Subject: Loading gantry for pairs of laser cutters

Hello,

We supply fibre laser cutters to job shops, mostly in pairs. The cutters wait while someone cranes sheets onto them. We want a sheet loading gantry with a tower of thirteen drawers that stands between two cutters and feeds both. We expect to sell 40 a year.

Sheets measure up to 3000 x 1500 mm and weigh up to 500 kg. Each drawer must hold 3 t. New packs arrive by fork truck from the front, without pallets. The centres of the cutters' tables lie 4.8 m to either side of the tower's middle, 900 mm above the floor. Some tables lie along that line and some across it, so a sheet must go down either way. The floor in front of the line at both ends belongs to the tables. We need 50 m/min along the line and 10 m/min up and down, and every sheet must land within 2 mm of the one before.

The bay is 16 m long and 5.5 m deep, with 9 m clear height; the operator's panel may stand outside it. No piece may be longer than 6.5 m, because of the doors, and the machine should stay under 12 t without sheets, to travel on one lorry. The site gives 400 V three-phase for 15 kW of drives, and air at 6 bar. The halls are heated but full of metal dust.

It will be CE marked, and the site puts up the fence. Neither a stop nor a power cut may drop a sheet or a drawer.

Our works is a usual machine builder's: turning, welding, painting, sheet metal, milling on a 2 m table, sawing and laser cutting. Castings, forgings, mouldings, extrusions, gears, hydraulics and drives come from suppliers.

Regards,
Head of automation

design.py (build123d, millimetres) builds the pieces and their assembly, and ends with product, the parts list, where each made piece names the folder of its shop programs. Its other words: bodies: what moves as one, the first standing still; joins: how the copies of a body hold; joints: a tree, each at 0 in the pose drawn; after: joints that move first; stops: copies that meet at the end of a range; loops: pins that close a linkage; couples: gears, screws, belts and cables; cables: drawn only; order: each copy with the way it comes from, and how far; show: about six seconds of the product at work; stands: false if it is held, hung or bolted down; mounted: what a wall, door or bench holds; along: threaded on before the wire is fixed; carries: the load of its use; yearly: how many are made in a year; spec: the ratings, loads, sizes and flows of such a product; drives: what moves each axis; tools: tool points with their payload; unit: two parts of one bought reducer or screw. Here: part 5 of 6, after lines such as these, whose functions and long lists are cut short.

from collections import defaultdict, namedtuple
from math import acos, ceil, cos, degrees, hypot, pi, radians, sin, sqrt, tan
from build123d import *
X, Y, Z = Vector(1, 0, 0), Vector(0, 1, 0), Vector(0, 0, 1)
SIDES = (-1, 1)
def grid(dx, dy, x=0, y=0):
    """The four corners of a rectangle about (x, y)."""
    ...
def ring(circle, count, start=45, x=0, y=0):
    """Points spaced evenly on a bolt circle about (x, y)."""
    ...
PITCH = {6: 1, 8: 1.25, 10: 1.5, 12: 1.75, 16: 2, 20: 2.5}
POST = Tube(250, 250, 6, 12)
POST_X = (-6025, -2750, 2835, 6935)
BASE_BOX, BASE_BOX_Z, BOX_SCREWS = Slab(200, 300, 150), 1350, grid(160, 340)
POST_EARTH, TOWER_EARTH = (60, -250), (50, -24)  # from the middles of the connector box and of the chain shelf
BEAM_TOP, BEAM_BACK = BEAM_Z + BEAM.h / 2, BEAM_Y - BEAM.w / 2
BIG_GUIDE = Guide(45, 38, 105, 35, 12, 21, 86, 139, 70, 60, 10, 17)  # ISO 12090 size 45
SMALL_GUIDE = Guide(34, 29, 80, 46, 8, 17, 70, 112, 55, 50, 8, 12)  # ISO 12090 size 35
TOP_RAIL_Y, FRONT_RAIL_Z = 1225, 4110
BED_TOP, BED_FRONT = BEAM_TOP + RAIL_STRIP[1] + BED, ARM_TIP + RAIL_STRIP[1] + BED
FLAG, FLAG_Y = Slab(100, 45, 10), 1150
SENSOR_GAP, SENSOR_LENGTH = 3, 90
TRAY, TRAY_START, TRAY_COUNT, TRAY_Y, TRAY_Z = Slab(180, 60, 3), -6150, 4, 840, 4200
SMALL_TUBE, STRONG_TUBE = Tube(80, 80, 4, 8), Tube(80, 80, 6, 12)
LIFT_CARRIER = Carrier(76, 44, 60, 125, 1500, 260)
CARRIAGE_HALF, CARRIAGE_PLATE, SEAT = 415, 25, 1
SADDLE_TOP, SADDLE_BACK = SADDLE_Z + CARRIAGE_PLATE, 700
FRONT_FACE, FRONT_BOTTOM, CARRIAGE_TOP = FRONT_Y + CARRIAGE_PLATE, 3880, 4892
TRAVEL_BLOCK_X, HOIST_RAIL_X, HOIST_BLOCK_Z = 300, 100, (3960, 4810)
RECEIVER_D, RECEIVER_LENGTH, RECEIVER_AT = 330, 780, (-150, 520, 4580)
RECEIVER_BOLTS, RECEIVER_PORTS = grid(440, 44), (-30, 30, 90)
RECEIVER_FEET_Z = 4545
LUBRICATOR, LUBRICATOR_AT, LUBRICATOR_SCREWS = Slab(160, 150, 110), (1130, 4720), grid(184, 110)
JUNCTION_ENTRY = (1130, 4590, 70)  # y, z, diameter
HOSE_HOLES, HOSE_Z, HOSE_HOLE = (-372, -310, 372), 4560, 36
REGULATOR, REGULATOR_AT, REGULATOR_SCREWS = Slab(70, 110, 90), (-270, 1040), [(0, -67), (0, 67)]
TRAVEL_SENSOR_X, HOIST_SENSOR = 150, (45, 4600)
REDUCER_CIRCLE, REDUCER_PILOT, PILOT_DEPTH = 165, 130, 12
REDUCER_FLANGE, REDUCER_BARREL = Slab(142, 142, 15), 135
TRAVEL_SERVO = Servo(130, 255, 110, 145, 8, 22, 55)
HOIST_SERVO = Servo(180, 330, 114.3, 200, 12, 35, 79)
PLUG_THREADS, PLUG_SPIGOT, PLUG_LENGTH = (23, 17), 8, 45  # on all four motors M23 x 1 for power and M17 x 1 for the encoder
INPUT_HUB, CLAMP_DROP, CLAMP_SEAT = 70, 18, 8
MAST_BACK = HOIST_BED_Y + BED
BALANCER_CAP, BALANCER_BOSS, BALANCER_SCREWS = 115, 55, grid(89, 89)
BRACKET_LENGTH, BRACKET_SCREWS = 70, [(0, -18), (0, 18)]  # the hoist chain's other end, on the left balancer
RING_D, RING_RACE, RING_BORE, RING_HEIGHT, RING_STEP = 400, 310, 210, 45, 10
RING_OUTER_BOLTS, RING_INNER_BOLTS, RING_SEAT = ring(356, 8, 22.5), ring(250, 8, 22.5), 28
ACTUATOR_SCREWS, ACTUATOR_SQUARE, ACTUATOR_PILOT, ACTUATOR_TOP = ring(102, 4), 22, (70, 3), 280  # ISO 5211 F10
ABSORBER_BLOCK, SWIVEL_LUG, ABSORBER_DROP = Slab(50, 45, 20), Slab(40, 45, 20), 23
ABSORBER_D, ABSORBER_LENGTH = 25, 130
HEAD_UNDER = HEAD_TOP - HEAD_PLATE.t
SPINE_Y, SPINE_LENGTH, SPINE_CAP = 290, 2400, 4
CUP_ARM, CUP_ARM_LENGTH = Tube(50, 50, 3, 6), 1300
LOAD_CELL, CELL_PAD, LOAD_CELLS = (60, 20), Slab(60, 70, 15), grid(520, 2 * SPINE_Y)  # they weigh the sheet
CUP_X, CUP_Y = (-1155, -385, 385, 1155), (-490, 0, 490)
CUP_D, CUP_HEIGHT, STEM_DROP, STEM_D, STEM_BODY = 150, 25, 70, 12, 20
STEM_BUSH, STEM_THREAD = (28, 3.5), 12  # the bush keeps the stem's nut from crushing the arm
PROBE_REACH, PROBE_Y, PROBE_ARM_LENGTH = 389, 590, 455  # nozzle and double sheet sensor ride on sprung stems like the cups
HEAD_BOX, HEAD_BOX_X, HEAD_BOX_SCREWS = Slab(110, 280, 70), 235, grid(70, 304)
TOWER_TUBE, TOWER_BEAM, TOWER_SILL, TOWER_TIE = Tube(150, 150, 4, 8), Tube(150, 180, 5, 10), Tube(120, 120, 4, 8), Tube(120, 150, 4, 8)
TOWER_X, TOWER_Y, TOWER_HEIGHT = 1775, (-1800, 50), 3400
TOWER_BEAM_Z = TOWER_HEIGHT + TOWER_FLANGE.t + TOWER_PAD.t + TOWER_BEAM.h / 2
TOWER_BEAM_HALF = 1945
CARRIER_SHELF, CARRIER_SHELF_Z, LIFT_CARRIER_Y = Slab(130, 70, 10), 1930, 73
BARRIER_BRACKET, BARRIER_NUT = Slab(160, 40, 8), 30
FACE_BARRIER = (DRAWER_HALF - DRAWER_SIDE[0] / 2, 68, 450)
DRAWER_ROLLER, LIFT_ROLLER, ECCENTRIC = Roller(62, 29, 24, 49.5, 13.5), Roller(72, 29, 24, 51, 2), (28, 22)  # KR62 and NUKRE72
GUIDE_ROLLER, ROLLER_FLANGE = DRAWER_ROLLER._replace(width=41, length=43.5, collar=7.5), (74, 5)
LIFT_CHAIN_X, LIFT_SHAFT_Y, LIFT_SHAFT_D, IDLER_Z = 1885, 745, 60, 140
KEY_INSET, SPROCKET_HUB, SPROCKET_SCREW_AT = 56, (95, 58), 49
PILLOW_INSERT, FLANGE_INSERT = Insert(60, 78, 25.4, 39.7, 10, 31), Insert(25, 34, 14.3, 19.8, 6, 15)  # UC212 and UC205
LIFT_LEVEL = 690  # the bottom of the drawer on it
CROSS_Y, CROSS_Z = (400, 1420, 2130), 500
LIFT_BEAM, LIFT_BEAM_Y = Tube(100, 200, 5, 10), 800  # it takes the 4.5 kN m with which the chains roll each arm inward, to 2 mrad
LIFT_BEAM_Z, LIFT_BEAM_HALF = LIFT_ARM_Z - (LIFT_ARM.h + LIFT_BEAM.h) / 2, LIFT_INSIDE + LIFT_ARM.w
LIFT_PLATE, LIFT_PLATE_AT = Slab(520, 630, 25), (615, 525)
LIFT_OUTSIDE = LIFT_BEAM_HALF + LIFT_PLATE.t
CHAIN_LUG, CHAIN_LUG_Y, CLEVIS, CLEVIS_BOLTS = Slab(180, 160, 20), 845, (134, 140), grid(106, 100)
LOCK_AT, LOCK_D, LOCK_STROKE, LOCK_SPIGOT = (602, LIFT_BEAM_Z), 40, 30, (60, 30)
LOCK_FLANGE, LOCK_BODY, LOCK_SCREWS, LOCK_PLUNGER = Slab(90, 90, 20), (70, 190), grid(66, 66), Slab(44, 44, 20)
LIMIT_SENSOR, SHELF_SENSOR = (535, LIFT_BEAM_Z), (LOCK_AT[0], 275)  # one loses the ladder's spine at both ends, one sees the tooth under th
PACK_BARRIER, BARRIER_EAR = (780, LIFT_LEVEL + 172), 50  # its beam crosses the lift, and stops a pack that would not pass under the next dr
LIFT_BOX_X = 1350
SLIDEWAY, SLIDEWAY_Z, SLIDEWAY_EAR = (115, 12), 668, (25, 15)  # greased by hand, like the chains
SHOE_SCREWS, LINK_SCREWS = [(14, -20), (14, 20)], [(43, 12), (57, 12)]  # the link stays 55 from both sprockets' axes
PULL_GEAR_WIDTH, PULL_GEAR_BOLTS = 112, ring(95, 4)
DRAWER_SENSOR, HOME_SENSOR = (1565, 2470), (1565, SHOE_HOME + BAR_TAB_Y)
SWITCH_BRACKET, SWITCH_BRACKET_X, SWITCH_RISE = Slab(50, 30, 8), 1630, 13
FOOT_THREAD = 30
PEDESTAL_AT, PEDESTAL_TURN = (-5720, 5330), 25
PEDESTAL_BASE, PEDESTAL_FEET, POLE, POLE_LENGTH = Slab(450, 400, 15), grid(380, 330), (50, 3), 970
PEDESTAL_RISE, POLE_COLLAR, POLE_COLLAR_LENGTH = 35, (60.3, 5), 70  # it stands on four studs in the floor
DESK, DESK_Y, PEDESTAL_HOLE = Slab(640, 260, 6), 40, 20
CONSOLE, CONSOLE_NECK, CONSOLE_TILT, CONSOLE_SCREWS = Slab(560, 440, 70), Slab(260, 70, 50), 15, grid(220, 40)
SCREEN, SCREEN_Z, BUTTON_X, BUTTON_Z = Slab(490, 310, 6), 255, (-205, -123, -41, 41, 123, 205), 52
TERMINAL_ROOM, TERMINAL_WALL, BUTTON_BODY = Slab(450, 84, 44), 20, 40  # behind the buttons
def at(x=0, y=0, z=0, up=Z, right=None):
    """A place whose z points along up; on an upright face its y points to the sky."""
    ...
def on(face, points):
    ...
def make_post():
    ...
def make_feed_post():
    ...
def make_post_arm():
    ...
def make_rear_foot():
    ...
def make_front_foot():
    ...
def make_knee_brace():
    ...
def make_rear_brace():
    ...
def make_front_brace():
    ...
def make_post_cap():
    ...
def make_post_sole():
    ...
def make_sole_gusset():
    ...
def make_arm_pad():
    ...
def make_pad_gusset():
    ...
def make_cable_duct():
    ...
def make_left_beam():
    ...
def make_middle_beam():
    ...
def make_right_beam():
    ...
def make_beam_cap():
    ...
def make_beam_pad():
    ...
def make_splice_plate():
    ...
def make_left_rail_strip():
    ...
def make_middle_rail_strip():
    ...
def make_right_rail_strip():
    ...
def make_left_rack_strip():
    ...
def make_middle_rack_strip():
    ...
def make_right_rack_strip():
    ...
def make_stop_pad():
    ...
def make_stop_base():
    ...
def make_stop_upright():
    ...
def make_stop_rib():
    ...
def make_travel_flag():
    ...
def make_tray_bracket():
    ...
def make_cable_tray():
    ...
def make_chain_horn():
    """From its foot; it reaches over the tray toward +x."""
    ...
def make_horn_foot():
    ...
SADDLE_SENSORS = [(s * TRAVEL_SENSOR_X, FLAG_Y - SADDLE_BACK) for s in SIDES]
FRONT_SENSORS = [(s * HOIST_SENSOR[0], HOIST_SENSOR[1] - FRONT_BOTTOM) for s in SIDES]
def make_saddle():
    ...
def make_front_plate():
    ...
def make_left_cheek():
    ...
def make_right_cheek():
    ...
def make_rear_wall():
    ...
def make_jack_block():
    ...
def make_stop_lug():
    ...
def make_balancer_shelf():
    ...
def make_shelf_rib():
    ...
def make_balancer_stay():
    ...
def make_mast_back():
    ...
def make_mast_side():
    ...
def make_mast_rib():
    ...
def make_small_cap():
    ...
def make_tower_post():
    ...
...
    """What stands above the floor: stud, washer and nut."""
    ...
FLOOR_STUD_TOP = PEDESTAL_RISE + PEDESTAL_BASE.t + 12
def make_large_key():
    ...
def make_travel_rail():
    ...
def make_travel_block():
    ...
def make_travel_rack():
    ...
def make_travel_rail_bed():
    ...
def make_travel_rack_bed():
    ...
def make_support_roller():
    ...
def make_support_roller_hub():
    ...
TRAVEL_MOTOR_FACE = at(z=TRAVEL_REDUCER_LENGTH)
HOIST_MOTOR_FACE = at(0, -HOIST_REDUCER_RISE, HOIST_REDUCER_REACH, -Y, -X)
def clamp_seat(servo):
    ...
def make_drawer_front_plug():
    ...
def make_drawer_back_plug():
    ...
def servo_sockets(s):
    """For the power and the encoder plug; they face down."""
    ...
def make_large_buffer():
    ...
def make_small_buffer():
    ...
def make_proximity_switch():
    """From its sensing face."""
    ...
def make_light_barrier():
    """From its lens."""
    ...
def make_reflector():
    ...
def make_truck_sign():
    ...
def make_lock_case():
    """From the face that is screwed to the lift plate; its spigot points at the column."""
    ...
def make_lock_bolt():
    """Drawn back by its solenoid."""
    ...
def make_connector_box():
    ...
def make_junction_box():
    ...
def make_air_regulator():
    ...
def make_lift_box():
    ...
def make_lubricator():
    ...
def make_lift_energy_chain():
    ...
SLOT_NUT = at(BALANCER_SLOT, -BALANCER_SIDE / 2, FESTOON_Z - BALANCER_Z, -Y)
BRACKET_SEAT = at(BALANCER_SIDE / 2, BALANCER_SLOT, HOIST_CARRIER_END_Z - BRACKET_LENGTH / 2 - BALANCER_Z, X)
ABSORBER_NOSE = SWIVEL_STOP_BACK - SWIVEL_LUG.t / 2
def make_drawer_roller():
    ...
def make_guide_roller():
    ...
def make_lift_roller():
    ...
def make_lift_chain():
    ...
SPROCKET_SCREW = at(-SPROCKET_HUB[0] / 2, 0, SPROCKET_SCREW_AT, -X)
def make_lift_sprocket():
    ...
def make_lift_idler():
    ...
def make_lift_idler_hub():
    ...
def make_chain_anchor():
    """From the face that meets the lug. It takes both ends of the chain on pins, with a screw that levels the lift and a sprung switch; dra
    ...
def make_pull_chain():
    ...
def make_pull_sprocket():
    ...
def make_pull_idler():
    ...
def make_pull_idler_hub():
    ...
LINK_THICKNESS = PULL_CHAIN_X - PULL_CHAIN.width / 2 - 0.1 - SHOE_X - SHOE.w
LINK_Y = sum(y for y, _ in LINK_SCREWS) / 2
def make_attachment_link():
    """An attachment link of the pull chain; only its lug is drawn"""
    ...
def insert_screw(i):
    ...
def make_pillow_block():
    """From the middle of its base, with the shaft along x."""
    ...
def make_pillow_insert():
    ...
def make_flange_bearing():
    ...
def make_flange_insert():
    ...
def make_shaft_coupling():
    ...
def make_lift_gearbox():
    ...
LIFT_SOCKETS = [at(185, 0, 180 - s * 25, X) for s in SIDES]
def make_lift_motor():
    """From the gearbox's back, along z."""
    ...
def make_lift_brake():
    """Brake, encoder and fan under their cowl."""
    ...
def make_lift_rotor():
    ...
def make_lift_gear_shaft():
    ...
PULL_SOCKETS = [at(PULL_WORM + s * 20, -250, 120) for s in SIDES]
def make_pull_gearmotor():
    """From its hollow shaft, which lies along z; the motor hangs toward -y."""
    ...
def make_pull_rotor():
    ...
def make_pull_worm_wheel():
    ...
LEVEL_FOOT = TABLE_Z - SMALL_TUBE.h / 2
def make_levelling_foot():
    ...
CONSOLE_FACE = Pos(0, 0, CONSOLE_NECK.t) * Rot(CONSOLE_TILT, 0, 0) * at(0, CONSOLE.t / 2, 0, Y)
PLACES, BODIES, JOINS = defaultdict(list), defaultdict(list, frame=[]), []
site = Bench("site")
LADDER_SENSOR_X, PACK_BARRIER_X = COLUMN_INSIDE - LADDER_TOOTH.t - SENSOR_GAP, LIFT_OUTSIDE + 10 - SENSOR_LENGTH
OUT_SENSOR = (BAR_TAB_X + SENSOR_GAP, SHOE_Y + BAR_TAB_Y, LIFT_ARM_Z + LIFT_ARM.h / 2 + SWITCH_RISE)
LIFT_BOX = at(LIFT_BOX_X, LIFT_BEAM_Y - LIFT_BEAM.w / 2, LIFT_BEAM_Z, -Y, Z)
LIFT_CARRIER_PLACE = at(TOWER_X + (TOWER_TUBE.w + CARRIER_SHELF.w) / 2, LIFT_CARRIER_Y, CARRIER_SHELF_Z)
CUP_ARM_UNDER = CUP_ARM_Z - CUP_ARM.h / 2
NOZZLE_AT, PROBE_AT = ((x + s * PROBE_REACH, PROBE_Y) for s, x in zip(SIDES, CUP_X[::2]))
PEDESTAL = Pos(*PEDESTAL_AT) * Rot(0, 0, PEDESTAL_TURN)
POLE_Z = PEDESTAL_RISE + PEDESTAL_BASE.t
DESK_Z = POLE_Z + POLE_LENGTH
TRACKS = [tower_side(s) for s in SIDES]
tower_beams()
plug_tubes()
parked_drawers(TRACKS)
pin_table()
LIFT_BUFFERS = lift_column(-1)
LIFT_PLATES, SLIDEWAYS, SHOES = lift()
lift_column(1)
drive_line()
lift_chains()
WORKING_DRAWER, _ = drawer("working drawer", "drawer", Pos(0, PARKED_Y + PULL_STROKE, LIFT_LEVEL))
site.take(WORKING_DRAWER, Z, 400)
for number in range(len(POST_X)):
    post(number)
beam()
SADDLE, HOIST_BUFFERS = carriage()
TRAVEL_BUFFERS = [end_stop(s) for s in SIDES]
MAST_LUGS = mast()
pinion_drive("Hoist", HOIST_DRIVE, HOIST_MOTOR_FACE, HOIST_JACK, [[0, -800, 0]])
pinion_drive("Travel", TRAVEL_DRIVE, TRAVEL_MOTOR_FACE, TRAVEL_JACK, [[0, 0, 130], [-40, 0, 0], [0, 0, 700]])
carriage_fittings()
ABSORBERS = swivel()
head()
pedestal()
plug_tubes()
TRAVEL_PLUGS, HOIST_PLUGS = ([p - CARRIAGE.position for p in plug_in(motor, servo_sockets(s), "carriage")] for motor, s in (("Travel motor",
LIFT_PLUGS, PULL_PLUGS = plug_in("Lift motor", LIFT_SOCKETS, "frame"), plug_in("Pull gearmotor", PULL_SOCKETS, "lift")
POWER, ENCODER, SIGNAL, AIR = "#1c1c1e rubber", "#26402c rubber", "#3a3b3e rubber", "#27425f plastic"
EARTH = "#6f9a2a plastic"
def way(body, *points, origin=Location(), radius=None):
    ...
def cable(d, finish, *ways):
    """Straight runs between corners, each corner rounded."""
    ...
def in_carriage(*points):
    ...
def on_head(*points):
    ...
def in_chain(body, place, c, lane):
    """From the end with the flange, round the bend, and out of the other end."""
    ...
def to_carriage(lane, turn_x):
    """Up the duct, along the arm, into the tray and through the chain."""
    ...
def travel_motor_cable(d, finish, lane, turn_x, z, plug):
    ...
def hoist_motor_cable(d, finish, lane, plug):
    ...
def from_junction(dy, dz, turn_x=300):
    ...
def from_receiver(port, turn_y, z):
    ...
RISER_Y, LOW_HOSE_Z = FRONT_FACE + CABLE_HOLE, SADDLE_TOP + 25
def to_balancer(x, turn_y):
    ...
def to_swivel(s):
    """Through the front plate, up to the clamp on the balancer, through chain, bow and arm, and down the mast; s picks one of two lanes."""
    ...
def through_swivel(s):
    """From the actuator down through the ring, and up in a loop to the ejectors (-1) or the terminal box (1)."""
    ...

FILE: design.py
HEAD_RUN_Z, STEM_PORT_Z, BOX_MIDDLE_Z = CUP_ARM_UNDER - 15, CUP_ARM_UNDER - STEM_DROP + 13, HEAD_UNDER - HEAD_BOX.t / 2


def vacuum_hoses(x, lane):
    """One to the middle cup of an arm, and from there one to each outer cup."""
    s, port_x, span = x / abs(x), 35 - HEAD_BOX_X, CUP_Y[2]
    feed = on_head((port_x, lane, HEAD_UNDER - HEAD_BOX.t), (port_x, lane, HEAD_RUN_Z), (x - s * 120, lane, HEAD_RUN_Z), (x - s * 60, 0, STEM_PORT_Z), (x - s * 14, 0, STEM_PORT_Z))
    link = ((14, STEM_PORT_Z), (70, STEM_PORT_Z), (150, HEAD_RUN_Z), (span - 150, HEAD_RUN_Z), (span - 70, STEM_PORT_Z), (span - 14, STEM_PORT_Z))
    return [cable(8, AIR, feed), *[cable(8, AIR, on_head(*[(x, k * y, z) for y, z in link])) for k in SIDES]]


def load_cell_cable(x, y):
    s, z = y / SPINE_Y, HEAD_UNDER - LOAD_CELL[1] / 2
    turn = [] if x > 0 else [(x, s * 230, z), (HEAD_BOX_X, s * 230, z)]
    return cable(5, SIGNAL, on_head((x, y - s * LOAD_CELL[0] / 2, z), *turn, (max(x, HEAD_BOX_X), s * HEAD_BOX.h / 2, z)))


TOWER_RISER_X, LIFT_LANE = TOWER_X + TOWER_TUBE.w / 2 + 15, LIFT_CARRIER_PLACE.position


def from_box_to_floor(k, d):
    x, y = POST_X[2] + POST.w / 2 + BASE_BOX.t - 40, 20 * k - 50
    return way("frame", (x, y, BASE_BOX_Z - BASE_BOX.h / 2), (x - 10 * k, y, 200), (x - 10 * k, y - 200, d / 2), (TOWER_RISER_X + 500, y - 200, d / 2))


def to_tower(k, d, top):
    y = 15 * k - 30
    return from_box_to_floor(k, d) + way("frame", (TOWER_RISER_X + 200, y, d / 2), (TOWER_RISER_X, y, 250), (TOWER_RISER_X, y, top))


def lift_motor_cable(k, d, finish):
    y, z, plug = 15 * k - 30, TOWER_BEAM_Z + TOWER_BEAM.h / 2 + 15, LIFT_PLUGS[k]
    return cable(d, finish, to_tower(k, d, TOWER_HEIGHT - 250), way("frame", (TOWER_BEAM_HALF + 30, y, TOWER_HEIGHT - 50), (TOWER_BEAM_HALF + 30, y, z), (320, y, z), (320, plug.Y, plug.Z), plug))


def to_lift(k, d, lane, top):
    over = CARRIER_SHELF_Z + 200 - 20 * k
    return to_tower(k, d, over) + way("frame", (LIFT_LANE.X + lane, LIFT_LANE.Y, over)) + in_chain("frame", LIFT_CARRIER_PLACE, LIFT_CARRIER, lane)[1:] + \
        way("lift", (LIFT_LANE.X + lane, LIFT_LANE.Y + 2 * LIFT_CARRIER.radius, top))


def pull_motor_cable(k, d, finish, lane):
    x, top, plug = LIFT_OUTSIDE + 35 - lane / 2, LIFT_LEVEL + 70 + lane, PULL_PLUGS[lane > 0]
    return cable(d, finish, to_lift(k, d, lane, top), way("lift", (x, LIFT_LANE.Y + 2 * LIFT_CARRIER.radius - 30, top), (x, plug.Y, plug.Z), plug))


def on_lift(*points):
    return way("lift", *points)


BOX_FACE, BOX_Y = (LIFT_BOX.position.Y - k * HEAD_BOX.t for k in (1, 0.5))
BOX_TOP, BOX_BOTTOM = (LIFT_BEAM_Z - s * HEAD_BOX.w / 2 for s in SIDES)
LIFT_RUN_Y, SENSOR_RUN_Z, UNDER_BEAM_Z = LIFT_LANE.Y + 2 * LIFT_CARRIER.radius + 10, CROSS_Z + SMALL_TUBE.h / 2 + 15, LIFT_BEAM_Z - LIFT_BEAM.h / 2 - 20


def from_box_face(d, dx, dz, end):
    """From the lift's terminal box toward the tower, and across to the back of a lock or switch."""
    x = LIFT_BOX_X + dx
    return cable(d, SIGNAL, on_lift((x, BOX_FACE, LIFT_BEAM_Z + dz), (x, *end[1:]), end))


def from_box_top(dx, dy, *points):
    x, y = LIFT_BOX_X + dx, BOX_Y + dy
    return cable(5, SIGNAL, on_lift((x, y, BOX_TOP), (x, y, BOX_TOP + 30), *points))


def under_beam(k, x, z, *points):
    """From the lift's terminal box under the beam, and up to z in front of the chain lug."""
    box_x, y = LIFT_BOX_X + 120 - 20 * k, CHAIN_LUG_Y + 45 + 12 * k
    return cable(5, SIGNAL, on_lift((box_x, BOX_Y, BOX_BOTTOM), (box_x, BOX_Y, UNDER_BEAM_Z), (box_x, y, UNDER_BEAM_Z), (x, y, UNDER_BEAM_Z), (x, y, z), *points))


def slack_chain_cable(k, s):
    x, y, z = s * (LIFT_CHAIN_X - CLEVIS_BOLTS[-1][0]), CHAIN_LUG_Y - 10, LIFT_PLATE_AT[1] - CLEVIS[1] / 2
    return under_beam(k, x, z - 35, (x, y, z - 35), (x, y, z))


BUTTON_PANEL = PEDESTAL * at(z=DESK_Z + DESK.t) * CONSOLE_FACE
LOCK_BACK, SLIDEWAY_SENSOR_BACK = LIFT_BEAM_HALF - LOCK_BODY[1], LIFT_LEVEL - SENSOR_GAP - SENSOR_LENGTH

# The cabinet stands apart and is left out; everything from it plugs into the connector box on the third post.
# Rails: 400 V three-phase, 40 A, from the isolator; 24 V, 10 A, from the cabinet's supply; air 6 bar, 1.5 m3/min, G1/2.
# Breakers in the cabinet: travel 10 A, hoist 16 A, lift 20 A, pull 6 A; each 24 V cable has a 4 A fuse; each thermal protector trips its drive.
# Earth: leads of 10 mm2 to studs on the third post and on the tower; carriage and lift through their motors' cores and bare flanges.
# Travel motor, 4.5 A, 13.5 A peak: servo drive 15 A peak; cable 14 (4G1.5 and a brake pair, 24 V 1 A output); encoder cable 8 to that drive.
# Hoist motor, 9 A, 27 A peak: servo drive 30 A peak; cable 16 (4G4 and a brake pair, 24 V 1.5 A output); encoder cable 8 to that drive.
# Lift motor, 15 A, 23 A peak: inverter 25 A; cable 18 (4G4 and a brake pair, brake contactor); encoder cable 8 to that inverter.
# Pull motor, 3.5 A, 5.6 A peak: inverter 6 A; cable 12 (4G1.5 and a brake pair, brake contactor); encoder cable 8 to that inverter.
# Junction box: 24 V and fieldbus by cable 10; two travel and two hoist limit switches and the lubricator on its inputs and outputs, cables 5.
# Swivel valve and its two switches, then the head's terminal box: 24 V and fieldbus by cable 10 from the junction box.
# Ejector valves, vacuum switches, blow valve, double sheet sensor and four load cells: on the head's terminal box, cables 5 and 6.
# Lift box: 24 V and safe fieldbus by cable 10. Both locks, 1.5 A each with a switch for in and for out, cables 6. Limit, shelf, home, out and drawer
# switches, the pack's light barrier and both slack-chain switches, cables 5. Light barrier up the tower's face: PLC input, cable 5.
# The lift moves only with both bolts back, the tower's face clear and the puller at its home or its out switch. At a shelf it stops high, the bolts
# shoot, and it sets down on them; only then may the puller move, and it stops if the pack breaks its beam. A slack chain stops the lift and lets the bolts go.
# Console: a lead 4 from each button to its terminals; 24 V and network by cable 10 from the socket under the pedestal, which also takes both channels
# of the stop button to the safety relay. That takes the torque off all four drives, drops their brakes and shuts the swivel's oil valve; the ejectors stay on.
# The gates and light curtains of the site's fence, which must stand round the cell, go to the same relay; the cabinet's cables to them are left out.
# Air: hose 16 to the regulator, which only makes good the receiver's leaks. Receiver, hoses 12 and both balancers are a closed air spring, 2.5 bar
# with the mast up and 5 bar with it down, and carry 3.7 to 7.3 kN of the 7.8 kN of mast and head. Hose 12 at 6 bar to swivel and ejectors; hoses 8 to
# cups and nozzle. Twelve cups at -75 kPa hold 15.9 kN, three times the load.
# The long chain has steel sides and spans 4.5 m; rollers carry its upper run every 2.5 m, and at the left end of travel its loop overhangs the tray
# by 1.2 m. All three chains roll with their axes and are fast at both ends; each is drawn stiff and screwed on at one end
CABLES = [
    travel_motor_cable(14, POWER, 36, -330, CARRIAGE_TOP - 62, TRAVEL_PLUGS[0]),
    travel_motor_cable(8, ENCODER, 19, -290, CARRIAGE_TOP - 92, TRAVEL_PLUGS[1]),
    hoist_motor_cable(16, POWER, -10, HOIST_PLUGS[0]),
    hoist_motor_cable(8, ENCODER, -26, HOIST_PLUGS[1]),
    cable(10, SIGNAL, to_carriage(5, -320), in_carriage((-200, TRAY_Y + 10, 4580), (250, TRAY_Y + 40, 4580)), from_junction(-18, -10)[::-1]),
    cable(16, AIR, to_carriage(-43, -380), in_carriage(*[(REGULATOR_AT[0], y, LOW_HOSE_Z) for y in (TRAY_Y - 43, REGULATOR_AT[1] - REGULATOR.h / 2)])),
    cable(12, AIR, from_receiver(0, REGULATOR_AT[1], HOSE_Z), in_carriage((REGULATOR_AT[0] + REGULATOR.w / 2, REGULATOR_AT[1], HOSE_Z))),
    cable(12, AIR, from_receiver(1, 1125, LOW_HOSE_Z), in_carriage((HOSE_HOLES[0], 1125, LOW_HOSE_Z)), to_balancer(HOSE_HOLES[0], 1270)),
    cable(12, AIR, from_receiver(2, 1230, HOSE_Z), to_balancer(HOSE_HOLES[2], 1230)),
    cable(12, AIR, in_carriage(*[(REGULATOR_AT[0], y, HOSE_Z) for y in (REGULATOR_AT[1] + REGULATOR.h / 2, 1200)]), to_swivel(-1)),
    cable(10, SIGNAL, from_junction(0, 24, -200), in_carriage((HOSE_HOLES[1] + 7, 1230, HOSE_Z + 45)), to_swivel(1)),
    cable(12, AIR, through_swivel(-1)),
    cable(10, SIGNAL, through_swivel(1)),
    *[cable(5, SIGNAL, from_junction(FLAG_Y - JUNCTION_ENTRY[0], -12 - 6 * s, s * TRAVEL_SENSOR_X), in_carriage((s * TRAVEL_SENSOR_X, FLAG_Y, BEAM_TOP + FLAG.h + SENSOR_GAP + SENSOR_LENGTH)))
      for s in SIDES],
    *[cable(5, SIGNAL, from_junction(20 + 5 * s, 10), in_carriage(*[(s * HOIST_SENSOR[0], y, HOIST_SENSOR[1]) for y in (1215 + 15 * s, MAST_BACK - FLAG.h - SENSOR_GAP - SENSOR_LENGTH)]))
      for s in SIDES],
    cable(5, SIGNAL, from_junction(-20, 12, 120), in_carriage((-250, *LUBRICATOR_AT), (-CARRIAGE_HALF, *LUBRICATOR_AT))),
    cable(4, AIR, in_carriage((-CARRIAGE_HALF - 25, LUBRICATOR_AT[0] + 60, LUBRICATOR_AT[1] - LUBRICATOR.h / 2), (-CARRIAGE_HALF - 25, TOP_RAIL_Y, BED_TOP + 53),
                              (-TRAVEL_BLOCK_X - BIG_GUIDE.block_l / 2, TOP_RAIL_Y, BED_TOP + 53))),  # grease
    *[hose for x, lane in zip(CUP_X, (-45, -25, -65, -85)) for hose in vacuum_hoses(x, lane)],
    cable(8, AIR, on_head((-HEAD_BOX_X, HEAD_BOX.h / 2, BOX_MIDDLE_Z), (-HEAD_BOX_X, 200, BOX_MIDDLE_Z), (-SPINE_LENGTH / 2 - 40, 200, BOX_MIDDLE_Z),
                          (-SPINE_LENGTH / 2 - 40, CUP_Y[2], STEM_PORT_Z + CUP_ARM.h), *[(NOZZLE_AT[0], y, STEM_PORT_Z + CUP_ARM.h) for y in (CUP_Y[2], PROBE_Y - 14)])),
    cable(6, SIGNAL, on_head((HEAD_BOX_X + HEAD_BOX.w / 2, 100, BOX_MIDDLE_Z), (PROBE_AT[0] - 60, 100, BOX_MIDDLE_Z),
                             *[(PROBE_AT[0], y, STEM_PORT_Z) for y in (200, PROBE_Y - 21)])),
    cable(6, SIGNAL, on_head(*[(s * (HEAD_BOX_X - HEAD_BOX.w / 2), -110, BOX_MIDDLE_Z) for s in SIDES])),
    *[load_cell_cable(x, y) for x, y in LOAD_CELLS],
    lift_motor_cable(0, 18, POWER),
    lift_motor_cable(1, 8, ENCODER),
    pull_motor_cable(2, 12, POWER, -8),
    pull_motor_cable(3, 8, ENCODER, 8),
    cable(10, SIGNAL, to_lift(4, 10, 22, LIFT_LEVEL + 110), on_lift(*[(LIFT_OUTSIDE + 75, LIFT_RUN_Y, z) for z in (LIFT_LEVEL + 110, LIFT_BEAM_Z)],
                                                                  *[(LIFT_BOX_X + 50, y, LIFT_BEAM_Z) for y in (LIFT_RUN_Y, BOX_FACE)])),
    from_box_face(6, 110, 0, (LOCK_BACK, *LOCK_AT)),
    cable(6, SIGNAL, on_lift((LIFT_BOX_X - HEAD_BOX.h / 2, BOX_Y, LIFT_BEAM_Z), (100 - LOCK_BACK, BOX_Y, LIFT_BEAM_Z), (100 - LOCK_BACK, *LOCK_AT), (-LOCK_BACK, *LOCK_AT))),
    from_box_face(5, 85, 0, (LADDER_SENSOR_X - SENSOR_LENGTH, *LIMIT_SENSOR)),
    from_box_face(5, 120, -40, (LADDER_SENSOR_X - SENSOR_LENGTH, *SHELF_SENSOR)),
    from_box_top(120, -15, (*HOME_SENSOR, BOX_TOP + 30), (*HOME_SENSOR, SLIDEWAY_SENSOR_BACK)),
    from_box_top(120, 15, *[(DRAWER_SENSOR[0], BOX_Y + 15, z) for z in (BOX_TOP + 30, SENSOR_RUN_Z)], (*DRAWER_SENSOR, SENSOR_RUN_Z), (*DRAWER_SENSOR, SLIDEWAY_SENSOR_BACK)),
    slack_chain_cable(0, 1),
    under_beam(1, LIFT_OUTSIDE + 30, LIFT_LEVEL, (LIFT_OUTSIDE + 30, PACK_BARRIER[0], LIFT_LEVEL), (LIFT_OUTSIDE + 30, *PACK_BARRIER), (PACK_BARRIER_X + SENSOR_LENGTH, *PACK_BARRIER)),
    under_beam(2, LIFT_BEAM_HALF + 10, OUT_SENSOR[2], (LIFT_BEAM_HALF + 10, *OUT_SENSOR[1:]), (OUT_SENSOR[0] + SENSOR_LENGTH, *OUT_SENSOR[1:])),
    slack_chain_cable(3, -1),
    cable(5, SIGNAL, from_box_to_floor(-2, 5), way("frame", (FACE_BARRIER[0], -290, 2.5), (*FACE_BARRIER[:2], 2.5), (*FACE_BARRIER[:2], FACE_BARRIER[2] - SENSOR_LENGTH))),
    cable(6, EARTH, way("frame", (70, POST_EARTH[0], -BASE_BOX.h / 2), (70, *POST_EARTH), (EARTH_STUD, *POST_EARTH), origin=Pos(POST_X[2] + POST.w / 2, 0, BASE_BOX_Z))),
    cable(6, EARTH, to_tower(-1, 6, CARRIER_SHELF_Z + 100), way("frame", *[(*TOWER_EARTH, z) for z in (100, CARRIER_SHELF.t + EARTH_STUD)], origin=LIFT_CARRIER_PLACE)),
    cable(10, SIGNAL, way("frame", *[(*PEDESTAL_AT, z) for z in (POLE_Z, DESK_Z + DESK.t + CONSOLE_NECK.t + 30)]),
          way("frame", (0, BUTTON_Z + TERMINAL_ROOM.h / 2, -TERMINAL_WALL - TERMINAL_ROOM.t / 2), origin=BUTTON_PANEL)),
    *[cable(4, SIGNAL, way("frame", (x, BUTTON_Z, -BUTTON_BODY), (x, BUTTON_Z, -TERMINAL_WALL - TERMINAL_ROOM.t), origin=BUTTON_PANEL)) for x in BUTTON_X],
]


# ---------------------------------------------------------------- parts list

S235, S355 = "mild steel S235", "structural steel S355"
PALE, BLACK, RED, GREY, DARK = "#c6c8d1 paint", "#19191b paint", "#b0121b paint", "#8b8d91 paint", "#4a4c4e paint"
STEEL, BLACKENED, ZINC = "steel", "blackened steel", "zinc steel"


def made(material, finish, *names):
    return {name: {"folder": name.lower().replace(" ", "_"), "material": material, "finish": finish} for name in names}


def bought(what, finish, grams, *threads, material="steel"):
    return {"bought": what, "finish": finish, "material": material, "grams": grams, **({"threads": [t for group in threads for t in group]} if threads else {})}


def thread(male, d, face, points, depth, pitch=None):
    """Threads that run from a face against its z."""
    return [{"male": male, "d": d, "pitch": pitch or PITCH[d], "from": list(p.position), "to": list((p * Pos(0, 0, -depth)).position)} for p in on(face, points)]


def tapped(d, face, points, depth, pitch=None):
    return thread(False, d, face, points, depth, pitch)


def stud(d, z, length, pitch=None):
    return thread(True, d, at(z=z), [(0, 0)], length, pitch)


def sockets(places):
    return [t for d, place in zip(PLUG_THREADS, places) for t in tapped(d, place, [(0, 0)], PLUG_SPIGOT + 2, 1)]


def roller_thread(r, length):
    return stud(r.stud, r.collar - r.length + length, length, 1.5)


def insert_thread(i):
    return tapped(i.screw, insert_screw(i), [(0, 0)], (i.outside - i.d) / 2)


def block_threads(g):
    return tapped(g.block_screw, at(z=g.height), grid(g.block_holes, g.block_holes), g.block_thread)


STANDARDS = {"Screw": "ISO4762", "Bolt": "ISO4017", "Button screw": "ISO7380", "Set screw": "ISO4026", "Nut": "ISO4032", "Washer": "ISO7089"}
TRAVEL_RACK_SET = "rack and pinion set, module 3, hardened: racks 29 x 29 x 2036, 30 teeth with keyed bore 40"
HOIST_RACK_SET = "rack and pinion set, module 4, hardened: racks 39 x 39 x 1005, 20 teeth with keyed bore 40"
TRAVEL_REDUCER, HOIST_REDUCER = "planetary reducer 142, 15:1, keyed shaft 40", "right-angle planetary reducer 142, 70:1, 650 N m, keyed shaft 40"
TRAVEL_MOTOR_NAME = "servo motor 400 V 2 kW 3000 rpm, 130 flange, with brake, absolute encoder and thermal protector"
HOIST_MOTOR_NAME = "servo motor 400 V 4 kW 3000 rpm, 180 flange, with spring brake 20 N m, multi-turn encoder and thermal protector"

LIFT_GEARMOTOR = "motor 400 V 7.5 kW with brake, absolute encoder and thermal protector, on a bevel gearbox 67:1, 3500 N m"
PULL_GEARMOTOR = "motor 400 V 1.5 kW with brake, absolute encoder and thermal protector, on a worm gearbox 30:1 with hollow shaft 25"
BALANCER_NAME = "air cylinder ISO 15552, 100 x 2700, with floating joint"
ACTUATOR_NAME = "air-over-oil vane actuator 90 degrees, 350 N m at 6 bar, with air valve, oil throttles, spring-closed oil stop valve and two position switches"
LOCK_NAME = "shot bolt actuator 40 x 30, 60 kN, shot by its spring and drawn by a solenoid 24 V 1.5 A, with two position switches"
LIFT_IDLER_NAME, SUPPORT_ROLLER_NAME = "idler sprocket 20B-2, 13 teeth, with ball bearing", "support roller 70 x 150, bore 25, with ball bearings and clamp collar"
BED_NAME = "steel-filled epoxy resin for levelling, poured in place"
REDUCER_THREADS = tapped(10, at(z=REDUCER_FLANGE.t), ring(REDUCER_CIRCLE, 4), REDUCER_FLANGE.t)
STEM_SOCKET = tapped(STEM_D, at(), [(0, 0)], STEM_THREAD + 1)
CONSOLE_NAME = "operator console 24 V with 21 inch touch screen"

# Bolts are class 8.8 and socket screws 12.9; all but the jack screws are set with medium thread locker.
PIECES = {
    **made(S235, PALE, "Post", "Feed post", "Post arm", "Rear foot", "Front foot", "Knee brace", "Rear brace", "Front brace", "Post cap", "Post sole",
           "Sole gusset", "Arm pad", "Pad gusset", "Cable duct", "Beam cap", "Beam pad", "Splice plate", "Left rail strip", "Middle rail strip",
           "Right rail strip", "Left rack strip", "Middle rack strip", "Right rack strip", "Stop pad", "Stop base", "Stop upright", "Stop rib", "Switch flag",
           "Travel flag", "Tray bracket", "Cable tray", "Horn foot", "Chain arm", "Chain arm cap", "Cable bow"),
    **made(S355, PALE, "Left beam", "Middle beam", "Right beam", "Lift arm", "Lift plate", "Lift column", "Chain lug", "Lift beam", "Roller pad", "Lock ladder"),
    **made(S355, BLACK, "Saddle", "Front plate", "Mast back"),
    **made(S235, BLACK, "Left cheek", "Right cheek", "Rear wall", "Carriage cover", "Jack block", "Stop lug", "Balancer shelf", "Shelf rib", "Balancer stay",
           "Mast side", "Mast front", "Mast rib", "Mast cap", "Mast shelf", "Chain bracket", "Swivel plate", "Absorber block", "Outrigger", "Gearmotor bed"),
    **made(S235, GREY, "Mast foot", "Mast gusset", "Swivel lug", "Head plate", "Cell pad", "Head spine", "Small cap", "Cup arm", "Stem bush", "Nozzle bracket"),
    **made(S235, PALE, "Tower post", "Tower sole", "Side rail", "Tower gusset", "Upright gusset", "Tower upright", "Tower pad", "Tower flange", "Tower beam",
           "Tower beam cap", "Tower sill", "Column tie", "Chain shelf", "Barrier bracket", "Column sole", "Column head", "Column lug", "Head gusset", "Idler plate",
           "Lift arm cap", "Cross member", "Carrier arm", "Bearing pad", "Idler pad", "Switch bracket", "Torque plate", "Pedestal base", "Pedestal desk", "Pedestal handle"),
    **made(S235, DARK, "Chain horn", "Stop bar", "Table rail", "Table tie", "Table pin", "Pedestal pole", "Pole collar", "Pull bar", "Pull dog"),
    **made(S355, DARK, "Drawer track", "Track strip", "Detent strip", "Strip nose", "Arm strip", "Slideway"),
    **made("wear steel 450 HB", DARK, "Wear strip"),
    **made(S355, RED, "Drawer front", "Drawer back", "Drawer rib", "Drawer side", "Drawer hook", "Pack stop", "Side stop"),
    **made(S235, ZINC, "Bearing cap", "End washer", "Pad packer", "Pad shim", "Take up plate"),
    **made("ductile iron", BLACK, "Drive housing"),
    **made("alloy steel 42CrMo4", BLACKENED, "Pinion shaft"),
    **made("steel C45", BLACKENED, "Swivel hub"),
    **made("steel C45", STEEL, "Stub shaft", "Line shaft", "Pull shaft"),
    **made("phosphor bronze", "phosphor bronze", "Puller shoe", "Guide pad"),
    **{name: {"bought": f"{STANDARDS[kind]} {size}"} for name in PLACES for kind, _, size in [name.rpartition(" ")] if kind in STANDARDS},
    "Thin nut M10": {"bought": "ISO4035 M10"},
    "Thin nut M24": {"bought": "ISO4035 M24x1.5"},
    "Thin nut M12": {"bought": "ISO4035 M12x1"},
    "Thin nut M20": {"bought": "ISO4035 M20x1.5"},
    "Dowel": {"bought": "ISO2338 10x30"},
    "Cross pin": bought("spring pin ISO 8752, 8 x 50", BLACKENED, 11),
    "Motor plug": bought("power connector M23, 8 poles, keyed, 630 V 30 A, with cable clamp 11 to 18", "nickel", 120, stud(PLUG_THREADS[0], 0, PLUG_SPIGOT, 1), material="brass"),
    "Encoder plug": bought("signal connector M17, 17 poles, keyed, with cable clamp 6 to 9", "nickel", 60, stud(PLUG_THREADS[1], 0, PLUG_SPIGOT, 1), material="brass"),
    "Small tube plug": bought("ribbed plug for square tube 50 x 50", "black plastic", 18, material="PE"),
    "Large tube plug": bought("ribbed plug for square tube 80 x 80", "#c6c8d1 plastic", 38, material="PE"),
    "Track plug": bought("ribbed plug for tube 100 x 50", "#4a4c4e plastic", 30, material="PE"),
    "Drawer front plug": bought("ribbed plug for tube 160 x 60", "#b0121b plastic", 55, material="PE"),
    "Drawer back plug": bought("ribbed plug for tube 120 x 60", "#b0121b plastic", 40, material="PE"),
    "Duct bush": bought("edge bush for tube 160 x 50", "black plastic", 25, material="PE"),
    "Bow bush": bought("edge bush for tube 80 x 40", "black plastic", 10, material="PE"),
    "Earth stud": bought("earth stud M6 with ring lug and toothed washers", "brass", 15, stud(6, 0, 6), material="brass"),
    "Festoon clamp": bought("lined stand-off cable clamp 30, stud M6", "stainless steel", 90, stud(6, 0, 8)),
    "Grommet": bought("rubber cable grommet 36", "black rubber", 10, material="rubber EPDM"),
    "Load cell": bought("tension load cell 250 kg, M12", "stainless steel", 400, tapped(12, at(z=LOAD_CELL[1]), [(0, 0)], 17), stud(12, 0, CELL_PAD.t - 1)),
    "Console socket": bought("keyed angle socket M20, 17 poles", "nickel", 120, stud(PEDESTAL_HOLE, 0, PEDESTAL_BASE.t, 1.5), material="zinc"),
    "Anchor": bought("chemical anchor M20 x 260 with washer and nut", ZINC, 220),
    "Floor stud": bought("chemical anchor M10 x 160 with foot and levelling nut", BLACKENED, 260, stud(10, FLOOR_STUD_TOP, FLOOR_STUD_TOP - PEDESTAL_RISE)),
    "Small key": bought("parallel key DIN 6885 A 12 x 8 x 56", STEEL, 40),
    "Large key": bought("parallel key DIN 6885 A 18 x 11 x 100", STEEL, 150),
    **{f"{piece} bed": bought(BED_NAME, "#55575b plastic", grams, material="resin")
       for piece, grams in (("Travel rail", 2200), ("Travel rack", 630), ("Hoist rail", 1850), ("Hoist rack", 370))},
    "Travel rail": bought("profile rail HGR45, 3675 long", BLACKENED, 38000),
    "Travel block": bought("preloaded linear guide block HGH45CA", STEEL, 2700, block_threads(BIG_GUIDE)),
    "Hoist rail": bought("profile rail HGR35, 3680 long", STEEL, 23000),
    "Hoist block": bought("preloaded linear guide block HGH35CA", STEEL, 1450, block_threads(SMALL_GUIDE)),
    "Travel rack": bought(TRAVEL_RACK_SET, BLACKENED, 11800),
    "Travel pinion": bought(TRAVEL_RACK_SET, BLACKENED, 1500),
    "Hoist rack": bought(HOIST_RACK_SET, BLACKENED, 10700),
    "Hoist pinion": bought(HOIST_RACK_SET, BLACKENED, 1400),
    "Bearing inner ring": bought("double-row ball bearing 3208-2RS", STEEL, 240),
    "Bearing outer ring": bought("double-row ball bearing 3208-2RS", STEEL, 350),
    "Drive coupling": bought("rigid clamp coupling 40, keyed, backlash-free, 1400 N m", BLACKENED, 3400),
    "Travel reducer": bought(TRAVEL_REDUCER, BLACK, 9500, REDUCER_THREADS, tapped(8, TRAVEL_MOTOR_FACE, ring(TRAVEL_SERVO.circle, 4), 22)),
    "Travel reducer output": bought(TRAVEL_REDUCER, STEEL, 5500),
    "Travel reducer input": bought(TRAVEL_REDUCER, STEEL, 1500, tapped(6, clamp_seat(TRAVEL_SERVO) * Pos(0, 0, -CLAMP_SEAT - 1), [(0, 0)], 15)),
    "Hoist reducer": bought(HOIST_REDUCER, BLACK, 21000, REDUCER_THREADS, tapped(12, HOIST_MOTOR_FACE, ring(HOIST_SERVO.circle, 4), 22)),
    "Hoist reducer output": bought(HOIST_REDUCER, STEEL, 7500),
    "Hoist reducer input": bought(HOIST_REDUCER, STEEL, 4500, tapped(6, clamp_seat(HOIST_SERVO) * Pos(0, 0, -CLAMP_SEAT - 1), [(0, 0)], 15)),
    "Travel motor": bought(TRAVEL_MOTOR_NAME, BLACK, 7500, sockets(servo_sockets(TRAVEL_SERVO))),
    "Travel rotor": bought(TRAVEL_MOTOR_NAME, STEEL, 2500),
    "Hoist motor": bought(HOIST_MOTOR_NAME, BLACK, 18000, sockets(servo_sockets(HOIST_SERVO))),
    "Hoist rotor": bought(HOIST_MOTOR_NAME, STEEL, 6500),
    "Large buffer": bought("polyurethane buffer 63 x 50, stud M12", "#b9bac0 plastic", 200, stud(12, 0, 1.4 * 12), material="TPU"),
    "Small buffer": bought("polyurethane buffer 40 x 35, 90 Shore A, stud M10", "black plastic", 80, stud(10, 0, 14), material="TPU"),
    "Proximity switch": bought("inductive proximity switch M12, 6 mm range, 24 V PNP, with plug", "nickel", 40, stud(12, SENSOR_LENGTH, SENSOR_LENGTH, 1)),
    "Light barrier": bought("retro-reflective laser light barrier M12, 5 m range, 24 V PNP, with plug", "nickel", 45, stud(12, SENSOR_LENGTH, SENSOR_LENGTH, 1)),
    "Reflector": bought("self-adhesive reflector 40 x 40", "#d9dadf plastic", 10, material="PMMA"),
    "Truck sign": bought("self-adhesive sign 130 x 200, printed: fork truck must carry 3 t at 1.1 m from the fork's face", "#f2c417 paint", 140, material="aluminium"),
    "Lock case": bought(LOCK_NAME, ZINC, 4500),
    "Lock bolt": bought(LOCK_NAME, STEEL, 2000),
    "Air receiver": bought("air receiver 55 l, 10 bar, with safety valve", "#ececef paint", 26000,
                           tapped(10, at(SADDLE_BACK - RECEIVER_AT[1], RECEIVER_FEET_Z - RECEIVER_AT[2], 0, X, Z), RECEIVER_BOLTS, 16)),
    "Air regulator": bought("non-relieving air regulator G1/2 with check valve, and a port at line pressure", "aluminium", 1300, material="aluminium"),
    "Lubricator": bought("automatic lubricator 24 V, 400 cm3", GREY, 1900, material="aluminium"),
    "Junction box": bought("junction box IP65 with terminals and fieldbus inputs", GREY, 9000),
    "Connector box": bought("connector box IP65, power inlet 400 V 40 A and 24 V 10 A, with keyed plugs and G1/2 air inlet", PALE, 6000),
    "Head box": bought("terminal box IP65 with fieldbus inputs and outputs", GREY, 1500, material="aluminium"),
    "Lift box": bought("terminal box IP65 with safe fieldbus inputs and outputs", GREY, 1500, material="aluminium"),
    "Ejector block": bought("two-zone vacuum ejector block 24 V with check valves, vacuum switches and blow valve", "aluminium", 3200, material="aluminium"),
    "Travel energy chain": bought("energy chain with zinc-plated steel sides 106 x 36, radius 160, self-supporting to 4.5 m", ZINC, 30000),
    "Support roller": bought(SUPPORT_ROLLER_NAME, "black plastic", 600, material="PA6"),
    "Support roller hub": bought(SUPPORT_ROLLER_NAME, STEEL, 450),
    "Hoist energy chain": bought("energy chain 36 x 20, radius 90", "black plastic", 1200, material="PA6"),
    "Lift energy chain": bought("energy chain 62 x 30, radius 125", "#14706a plastic", 2300, material="PA6"),
    "Balancer": bought(BALANCER_NAME, "aluminium", 24000, tapped(10, at(up=-Z), BALANCER_SCREWS, 18), tapped(6, SLOT_NUT, [(0, 0)], 10),
                       tapped(6, BRACKET_SEAT, BRACKET_SCREWS, 10), material="aluminium"),
    "Balancer rod": bought(BALANCER_NAME, "chrome", 15000, tapped(20, at(up=-Z), [(0, 0)], 30)),
    "Slewing ring outer": bought("sealed slewing ring bearing 400 x 210 x 55", BLACKENED, 16000),
    "Slewing ring inner": bought("sealed slewing ring bearing 400 x 210 x 55", BLACKENED, 14000, tapped(12, at(z=-RING_HEIGHT - RING_STEP, up=-Z), RING_INNER_BOLTS, 24)),
    "Swivel actuator": bought(ACTUATOR_NAME, "aluminium", 10000, tapped(10, at(up=-Z), ACTUATOR_SCREWS, 18), material="aluminium"),
    "Swivel vane": bought(ACTUATOR_NAME, STEEL, 3500),
    "Shock absorber": bought("adjustable low-speed shock absorber M25 x 1.5, 90 J, from 0.05 m/s, with stop collar and lock nut", BLACKENED, 330, stud(ABSORBER_D, ABSORBER_NOSE + ABSORBER_BLOCK.t, ABSORBER_NOSE + ABSORBER_BLOCK.t - 10, 1.5)),
    "Stem guide": bought("spring plunger M20, 20 stroke, hollow", ZINC, 130, stud(STEM_BODY, CUP_ARM.h + 16, CUP_ARM.h + 16, 1.5)),
    "Sprung stem": bought("spring plunger M20, 20 stroke, hollow", ZINC, 250, stud(STEM_D, -STEM_DROP, STEM_THREAD)),
    "Suction cup": bought("flat suction cup 150, NBR", "black rubber", 300, STEM_SOCKET, material="rubber NBR"),
    "Air nozzle": bought("flat air nozzle on a lance M12", "brass", 200, STEM_SOCKET, material="brass"),
    "Double sheet sensor": bought("double sheet thickness sensor 24 V", "nickel", 600, STEM_SOCKET),
    "Drawer roller": bought("track roller KR62, sealed, with spacer", STEEL, 850, roller_thread(DRAWER_ROLLER, 25)),
    "Guide roller": bought("double-flanged track roller 62, stud M24, sealed, with spacer", STEEL, 1150, roller_thread(GUIDE_ROLLER, 25)),
    "Lift roller": bought("track roller NUKRE72, sealed, with eccentric collar", STEEL, 1050, roller_thread(LIFT_ROLLER, 25)),
    "Lift chain": bought("roller chain 20B-2", BLACKENED, 58000),
    "Lift sprocket": bought("sprocket 20B-2, 13 teeth, keyed bore 60", BLACKENED, 5000, tapped(10, SPROCKET_SCREW, [(0, 0)], (SPROCKET_HUB[0] - LIFT_SHAFT_D) / 2)),
    "Lift idler": bought(LIFT_IDLER_NAME, BLACKENED, 5200),
    "Lift idler hub": bought(LIFT_IDLER_NAME, STEEL, 500),
    "Chain anchor": bought("adjustable chain anchor for 20B-2, with slack-chain switch 24 V", BLACKENED, 4800, tapped(12, at(up=-Z), CLEVIS_BOLTS, 24)),
    "Pull chain": bought("roller chain 12B-1", BLACKENED, 6000),
    "Pull sprocket": bought("sprocket 12B-1, 15 teeth, bore 25", BLACKENED, 900),
    "Pull idler": bought("idler sprocket 12B-1, 15 teeth, with ball bearing", BLACKENED, 550),
    "Pull idler hub": bought("idler sprocket 12B-1, 15 teeth, with ball bearing", STEEL, 250),
    "Attachment link": bought("attachment link for roller chain 12B-1", BLACKENED, 45, tapped(6, at(z=LINK_THICKNESS), [(y - LINK_Y, 0) for y, _ in LINK_SCREWS], LINK_THICKNESS)),
    "Pillow block": bought("pillow block bearing UCP212", "#15241f paint", 3900, material="cast iron"),
    "Pillow insert": bought("pillow block bearing UCP212", STEEL, 900, insert_thread(PILLOW_INSERT)),
    "Flange bearing": bought("flange bearing UCFL205", "#15241f paint", 520, material="cast iron"),
    "Flange insert": bought("flange bearing UCFL205", STEEL, 110, insert_thread(FLANGE_INSERT)),
    "Shaft coupling": bought("clamp coupling 60, keyed", BLACKENED, 17000),
    "Lift gearbox": bought(LIFT_GEARMOTOR, "#26282b paint", 70000, material="cast iron"),
    "Lift motor": bought(LIFT_GEARMOTOR, "#2f4f92 paint", 42000, sockets(LIFT_SOCKETS)),
    "Lift brake": bought(LIFT_GEARMOTOR, "#26282b paint", 19000),
    "Lift rotor": bought(LIFT_GEARMOTOR, STEEL, 17000),
    "Lift gear shaft": bought(LIFT_GEARMOTOR, STEEL, 27000),
    "Pull gearmotor": bought(PULL_GEARMOTOR, "#26282b paint", 20000, tapped(8, at(z=PULL_GEAR_WIDTH / 2), PULL_GEAR_BOLTS, 16), sockets(PULL_SOCKETS), material="aluminium"),
    "Pull rotor": bought(PULL_GEARMOTOR, STEEL, 7000),
    "Pull worm wheel": bought(PULL_GEARMOTOR, STEEL, 3000),
    "Levelling foot": bought("levelling foot M16 with lock nut and floor anchor", BLACKENED, 700, stud(16, LEVEL_FOOT + FOOT_THREAD, FOOT_THREAD)),
    "Console": bought(CONSOLE_NAME, "#e2e3e6 paint", 9000, tapped(6, at(up=-Z), CONSOLE_SCREWS, 14), tapped(22, CONSOLE_FACE, [(x, BUTTON_Z) for x in BUTTON_X], TERMINAL_WALL, 1), material="aluminium"),
    "Screen gasket": bought(CONSOLE_NAME, "black rubber", 10, material="EPDM foam rubber"),
    "Touch screen": bought(CONSOLE_NAME, "#0b0b0d plastic", 2500, material="glass"),
    "Mode button": bought("push button 22 mm, 24 V", "#6d6f78 plastic", 50, stud(22, 0, BUTTON_BODY, 1), material="PA6"),
    "Start button": bought("push button 22 mm, 24 V, green", "#35c83a plastic", 50, stud(22, 0, BUTTON_BODY, 1), material="PA6"),
    "Stop button": bought("emergency stop button 22 mm, two channels", "#d01424 plastic", 80, stud(22, 0, BUTTON_BODY, 1), material="PA6"),
}


def copies(name, shape):
    return [place * shape for place in PLACES[name]]


# Proximity switches and light barriers screw into M12 x 1.
for piece, holes, thickness in (("Saddle", SADDLE_SENSORS, CARRIAGE_PLATE), ("Front plate", FRONT_SENSORS, CARRIAGE_PLATE), ("Lift plate", LIFT_SENSOR_HOLES, LIFT_PLATE.t),
                                ("Slideway", SLIDEWAY_SENSORS, SLIDEWAY[1]), ("Switch bracket", SWITCH_HOLE, SWITCH_BRACKET.t), ("Barrier bracket", [(-BARRIER_REACH, 0)], BARRIER_BRACKET.t)):
    PIECES[piece]["threads"] = tapped(12, at(z=thickness), holes, thickness, 1)


if __name__ == "__main__":
    assembly = Compound(children=[
        *copies("Tower post", make_tower_post()),  # Tower post
        *copies("Side rail", make_side_rail()),  # Side rail
        *copies("Tower sole", make_tower_sole()),  # Tower sole
        *copies("Tower flange", make_tower_flange()),  # Tower flange
        *copies("Tower gusset", make_tower_gusset()),  # Tower gusset
        *copies("Tower pad", make_tower_pad()),  # Tower pad
        *copies("Tower upright", make_tower_upright()),  # Tower upright
        *copies("Upright gusset", make_upright_gusset()),  # Upright gusset
        *copies("Drawer track", make_drawer_track()),  # Drawer track
        *copies("Track strip", make_track_strip()),  # Track strip
        *copies("Detent strip", make_detent_strip()),  # Detent strip
        *copies("Strip nose", make_strip_nose()),  # Strip nose
        *copies("Stop bar", make_stop_bar()),  # Stop bar
        *copies("Anchor", make_anchor()),  # Anchor
        *copies("Chain shelf", make_chain_shelf()),  # Chain shelf
        *copies("Barrier bracket", make_barrier_bracket()),  # Barrier bracket
        *copies("Light barrier", make_light_barrier()),  # Light barrier
        *copies("Tower sill", make_tower_sill()),  # Tower sill
        *copies("Tower beam", make_tower_beam()),  # Tower beam
        *copies("Tower beam cap", make_tower_beam_cap()),  # Tower beam cap
        *copies("Column tie", make_column_tie()),  # Column tie
        *copies("Outrigger", make_outrigger()),  # Outrigger
        *copies("Gearmotor bed", make_gearmotor_bed()),  # Gearmotor bed
        *copies("Reflector", make_reflector()),  # Reflector
        *copies("Drawer back", make_drawer_back()),  # Drawer back
        *copies("Drawer side", make_drawer_side()),  # Drawer side
        *copies("Drawer rib", make_drawer_rib()),  # Drawer rib
        *copies("Drawer front", make_drawer_front()),  # Drawer front
        *copies("Drawer hook", make_drawer_hook()),  # Drawer hook
        *copies("Pack stop", make_pack_stop()),  # Pack stop
        *copies("Side stop", make_side_stop()),  # Side stop
        *copies("Drawer roller", make_drawer_roller()),  # Drawer roller
        *copies("Guide roller", make_guide_roller()),  # Guide roller
        *copies("Drawer back plug", make_drawer_back_plug()),  # Drawer back plug
        *copies("Drawer front plug", make_drawer_front_plug()),  # Drawer front plug
        *copies("Table rail", make_table_rail()),  # Table rail
        *copies("Small cap", make_small_cap()),  # Small cap
        *copies("Table tie", make_table_tie()),  # Table tie
        *copies("Table pin", make_table_pin()),  # Table pin
        *copies("Levelling foot", make_levelling_foot()),  # Levelling foot
        *copies("Lift column", make_lift_column()),  # Lift column
        *copies("Wear strip", make_wear_strip()),  # Wear strip
        *copies("Column sole", make_column_sole()),  # Column sole
        *copies("Column head", make_column_head()),  # Column head
        *copies("Head gusset", make_head_gusset()),  # Head gusset
        *copies("Idler plate", make_idler_plate()),  # Idler plate
        *copies("Lock ladder", make_lock_ladder()),  # Lock ladder
        *copies("Column lug", make_column_lug()),  # Column lug
        *copies("Small buffer", make_small_buffer()),  # Small buffer
        *copies("Lift idler", make_lift_idler()),  # Lift idler
        *copies("Lift idler hub", make_lift_idler_hub()),  # Lift idler hub
        *copies("Lift arm", make_lift_arm()),  # Lift arm
        *copies("Cross member", make_cross_member()),  # Cross member
        *copies("Lift arm cap", make_lift_arm_cap()),  # Lift arm cap
        *copies("Lift beam", make_lift_beam()),  # Lift beam
        *copies("Lift plate", make_lift_plate()),  # Lift plate
        *copies("Roller pad", make_roller_pad()),  # Roller pad
        *copies("Chain lug", make_chain_lug()),  # Chain lug
        *copies("Bearing pad", make_bearing_pad()),  # Bearing pad
        *copies("Idler pad", make_idler_pad()),  # Idler pad
        *copies("Jack block", make_jack_block()),  # Jack block
        *copies("Slideway", make_slideway()),  # Slideway
        *copies("Arm strip", make_arm_strip()),  # Arm strip
        *copies("Switch bracket", make_switch_bracket()),  # Switch bracket
        *copies("Torque plate", make_torque_plate()),  # Torque plate
        *copies("Pull shaft", make_pull_shaft()),  # Pull shaft
        *copies("Pull gearmotor", make_pull_gearmotor()),  # Pull gearmotor
        *copies("Pull rotor", make_pull_rotor()),  # Pull rotor
        *copies("Pull worm wheel", make_pull_worm_wheel()),  # Pull worm wheel
        *copies("Cross pin", make_cross_pin()),  # Cross pin
        *copies("Pull sprocket", make_pull_sprocket()),  # Pull sprocket
        *copies("Flange bearing", make_flange_bearing()),  # Flange bearing
        *copies("Flange insert", make_flange_insert()),  # Flange insert
        *copies("Take up plate", make_take_up_plate()),  # Take up plate
        *copies("Pull idler", make_pull_idler()),  # Pull idler
        *copies("Pull idler hub", make_pull_idler_hub()),  # Pull idler hub
        *copies("Pull chain", make_pull_chain()),  # Pull chain
        *copies("Puller shoe", make_puller_shoe()),  # Puller shoe
        *copies("Attachment link", make_attachment_link()),  # Attachment link
        *copies("Pull bar", make_pull_bar()),  # Pull bar
        *copies("Pull dog", make_pull_dog()),  # Pull dog
        *copies("Lift roller", make_lift_roller()),  # Lift roller
        *copies("Pad packer", make_pad_packer()),  # Pad packer
        *copies("Pad shim", make_pad_shim()),  # Pad shim
        *copies("Guide pad", make_guide_pad()),  # Guide pad
        *copies("Lock case", make_lock_case()),  # Lock case
        *copies("Lock bolt", make_lock_bolt()),  # Lock bolt
        *copies("Chain anchor", make_chain_anchor()),  # Chain anchor
        *copies("Proximity switch", make_proximity_switch()),  # Proximity switch
        *copies("Lift box", make_lift_box()),  # Lift box
        *copies("Truck sign", make_truck_sign()),  # Truck sign
        *copies("Lift gearbox", make_lift_gearbox()),  # Lift gearbox
        *copies("Lift motor", make_lift_motor()),  # Lift motor
        *copies("Lift brake", make_lift_brake()),  # Lift brake
        *copies("Lift rotor", make_lift_rotor()),  # Lift rotor
        *copies("Lift gear shaft", make_lift_gear_shaft()),  # Lift gear shaft
        *copies("Shaft coupling", make_shaft_coupling()),  # Shaft coupling
        *copies("Line shaft", make_line_shaft()),  # Line shaft
        *copies("Large key", make_large_key()),  # Large key
        *copies("Stub shaft", make_stub_shaft()),  # Stub shaft
        *copies("Pillow block", make_pillow_block()),  # Pillow block
        *copies("Pillow insert", make_pillow_insert()),  # Pillow insert
        *copies("Lift sprocket", make_lift_sprocket()),  # Lift sprocket
        *copies("Lift chain", make_lift_chain()),  # Lift chain
        *copies("Carrier arm", make_carrier_arm()),  # Carrier arm
        *copies("Lift energy chain", make_lift_energy_chain()),  # Lift energy chain
        *copies("Earth stud", make_earth_stud()),  # Earth stud
        *copies("Rear foot", make_rear_foot()),  # Rear foot
        *copies("Post cap", make_post_cap()),  # Post cap
        *copies("Post sole", make_post_sole()),  # Post sole
        *copies("Sole gusset", make_sole_gusset()),  # Sole gusset
        *copies("Post", make_post()),  # Post
        *copies("Post arm", make_post_arm()),  # Post arm
        *copies("Rear brace", make_rear_brace()),  # Rear brace
        *copies("Knee brace", make_knee_brace()),  # Knee brace
        *copies("Arm pad", make_arm_pad()),  # Arm pad
        *copies("Front foot", make_front_foot()),  # Front foot
        *copies("Front brace", make_front_brace()),  # Front brace
        *copies("Pad gusset", make_pad_gusset()),  # Pad gusset
        *copies("Feed post", make_feed_post()),  # Feed post
        *copies("Cable duct", make_cable_duct()),  # Cable duct
        *copies("Connector box", make_connector_box()),  # Connector box
        *copies("Left beam", make_left_beam()),  # Left beam
        *copies("Beam cap", make_beam_cap()),  # Beam cap
        *copies("Beam pad", make_beam_pad()),  # Beam pad
        *copies("Left rail strip", make_left_rail_strip()),  # Left rail strip
        *copies("Left rack strip", make_left_rack_strip()),  # Left rack strip
        *copies("Tray bracket", make_tray_bracket()),  # Tray bracket
        *copies("Travel flag", make_travel_flag()),  # Travel flag
        *copies("Stop pad", make_stop_pad()),  # Stop pad
        *copies("Middle beam", make_middle_beam()),  # Middle beam
        *copies("Middle rail strip", make_middle_rail_strip()),  # Middle rail strip
        *copies("Middle rack strip", make_middle_rack_strip()),  # Middle rack strip
        *copies("Horn foot", make_horn_foot()),  # Horn foot
        *copies("Chain horn", make_chain_horn()),  # Chain horn
        *copies("Support roller", make_support_roller()),  # Support roller
        *copies("Support roller hub", make_support_roller_hub()),  # Support roller hub
        *copies("Right beam", make_right_beam()),  # Right beam
        *copies("Right rail strip", make_right_rail_strip()),  # Right rail strip
        *copies("Right rack strip", make_right_rack_strip()),  # Right rack strip
        *copies("Dowel", make_dowel()),  # Dowel
        *copies("Splice plate", make_splice_plate()),  # Splice plate
        *copies("Travel rail bed", make_travel_rail_bed()),  # Travel rail bed
        *copies("Travel rail", make_travel_rail()),  # Travel rail
        *copies("Travel rack bed", make_travel_rack_bed()),  # Travel rack bed
        *copies("Travel rack", make_travel_rack()),  # Travel rack
        *copies("Cable tray", make_cable_tray()),  # Cable tray
        *copies("Front plate", make_front_plate()),  # Front plate
        *copies("Saddle", make_saddle()),  # Saddle
        *copies("Left cheek", make_left_cheek()),  # Left cheek
        *copies("Right cheek", make_right_cheek()),  # Right cheek
        *copies("Rear wall", make_rear_wall()),  # Rear wall
        *copies("Balancer shelf", make_balancer_shelf()),  # Balancer shelf
        *copies("Shelf rib", make_shelf_rib()),  # Shelf rib
        *copies("Balancer stay", make_balancer_stay()),  # Balancer stay
        *copies("Stop lug", make_stop_lug()),  # Stop lug
        *copies("Grommet", make_grommet()),  # Grommet
        *copies("Travel block", make_travel_block()),  # Travel block
        *copies("Air regulator", make_air_regulator()),  # Air regulator
        *copies("Lubricator", make_lubricator()),  # Lubricator
        *copies("Junction box", make_junction_box()),  # Junction box
        *copies("Stop base", make_stop_base()),  # Stop base
        *copies("Stop upright", make_stop_upright()),  # Stop upright
        *copies("Stop rib", make_stop_rib()),  # Stop rib
        *copies("Large buffer", make_large_buffer()),  # Large buffer
        *copies("Mast back", make_mast_back()),  # Mast back
        *copies("Mast side", make_mast_side()),  # Mast side
        *copies("Mast rib", make_mast_rib()),  # Mast rib
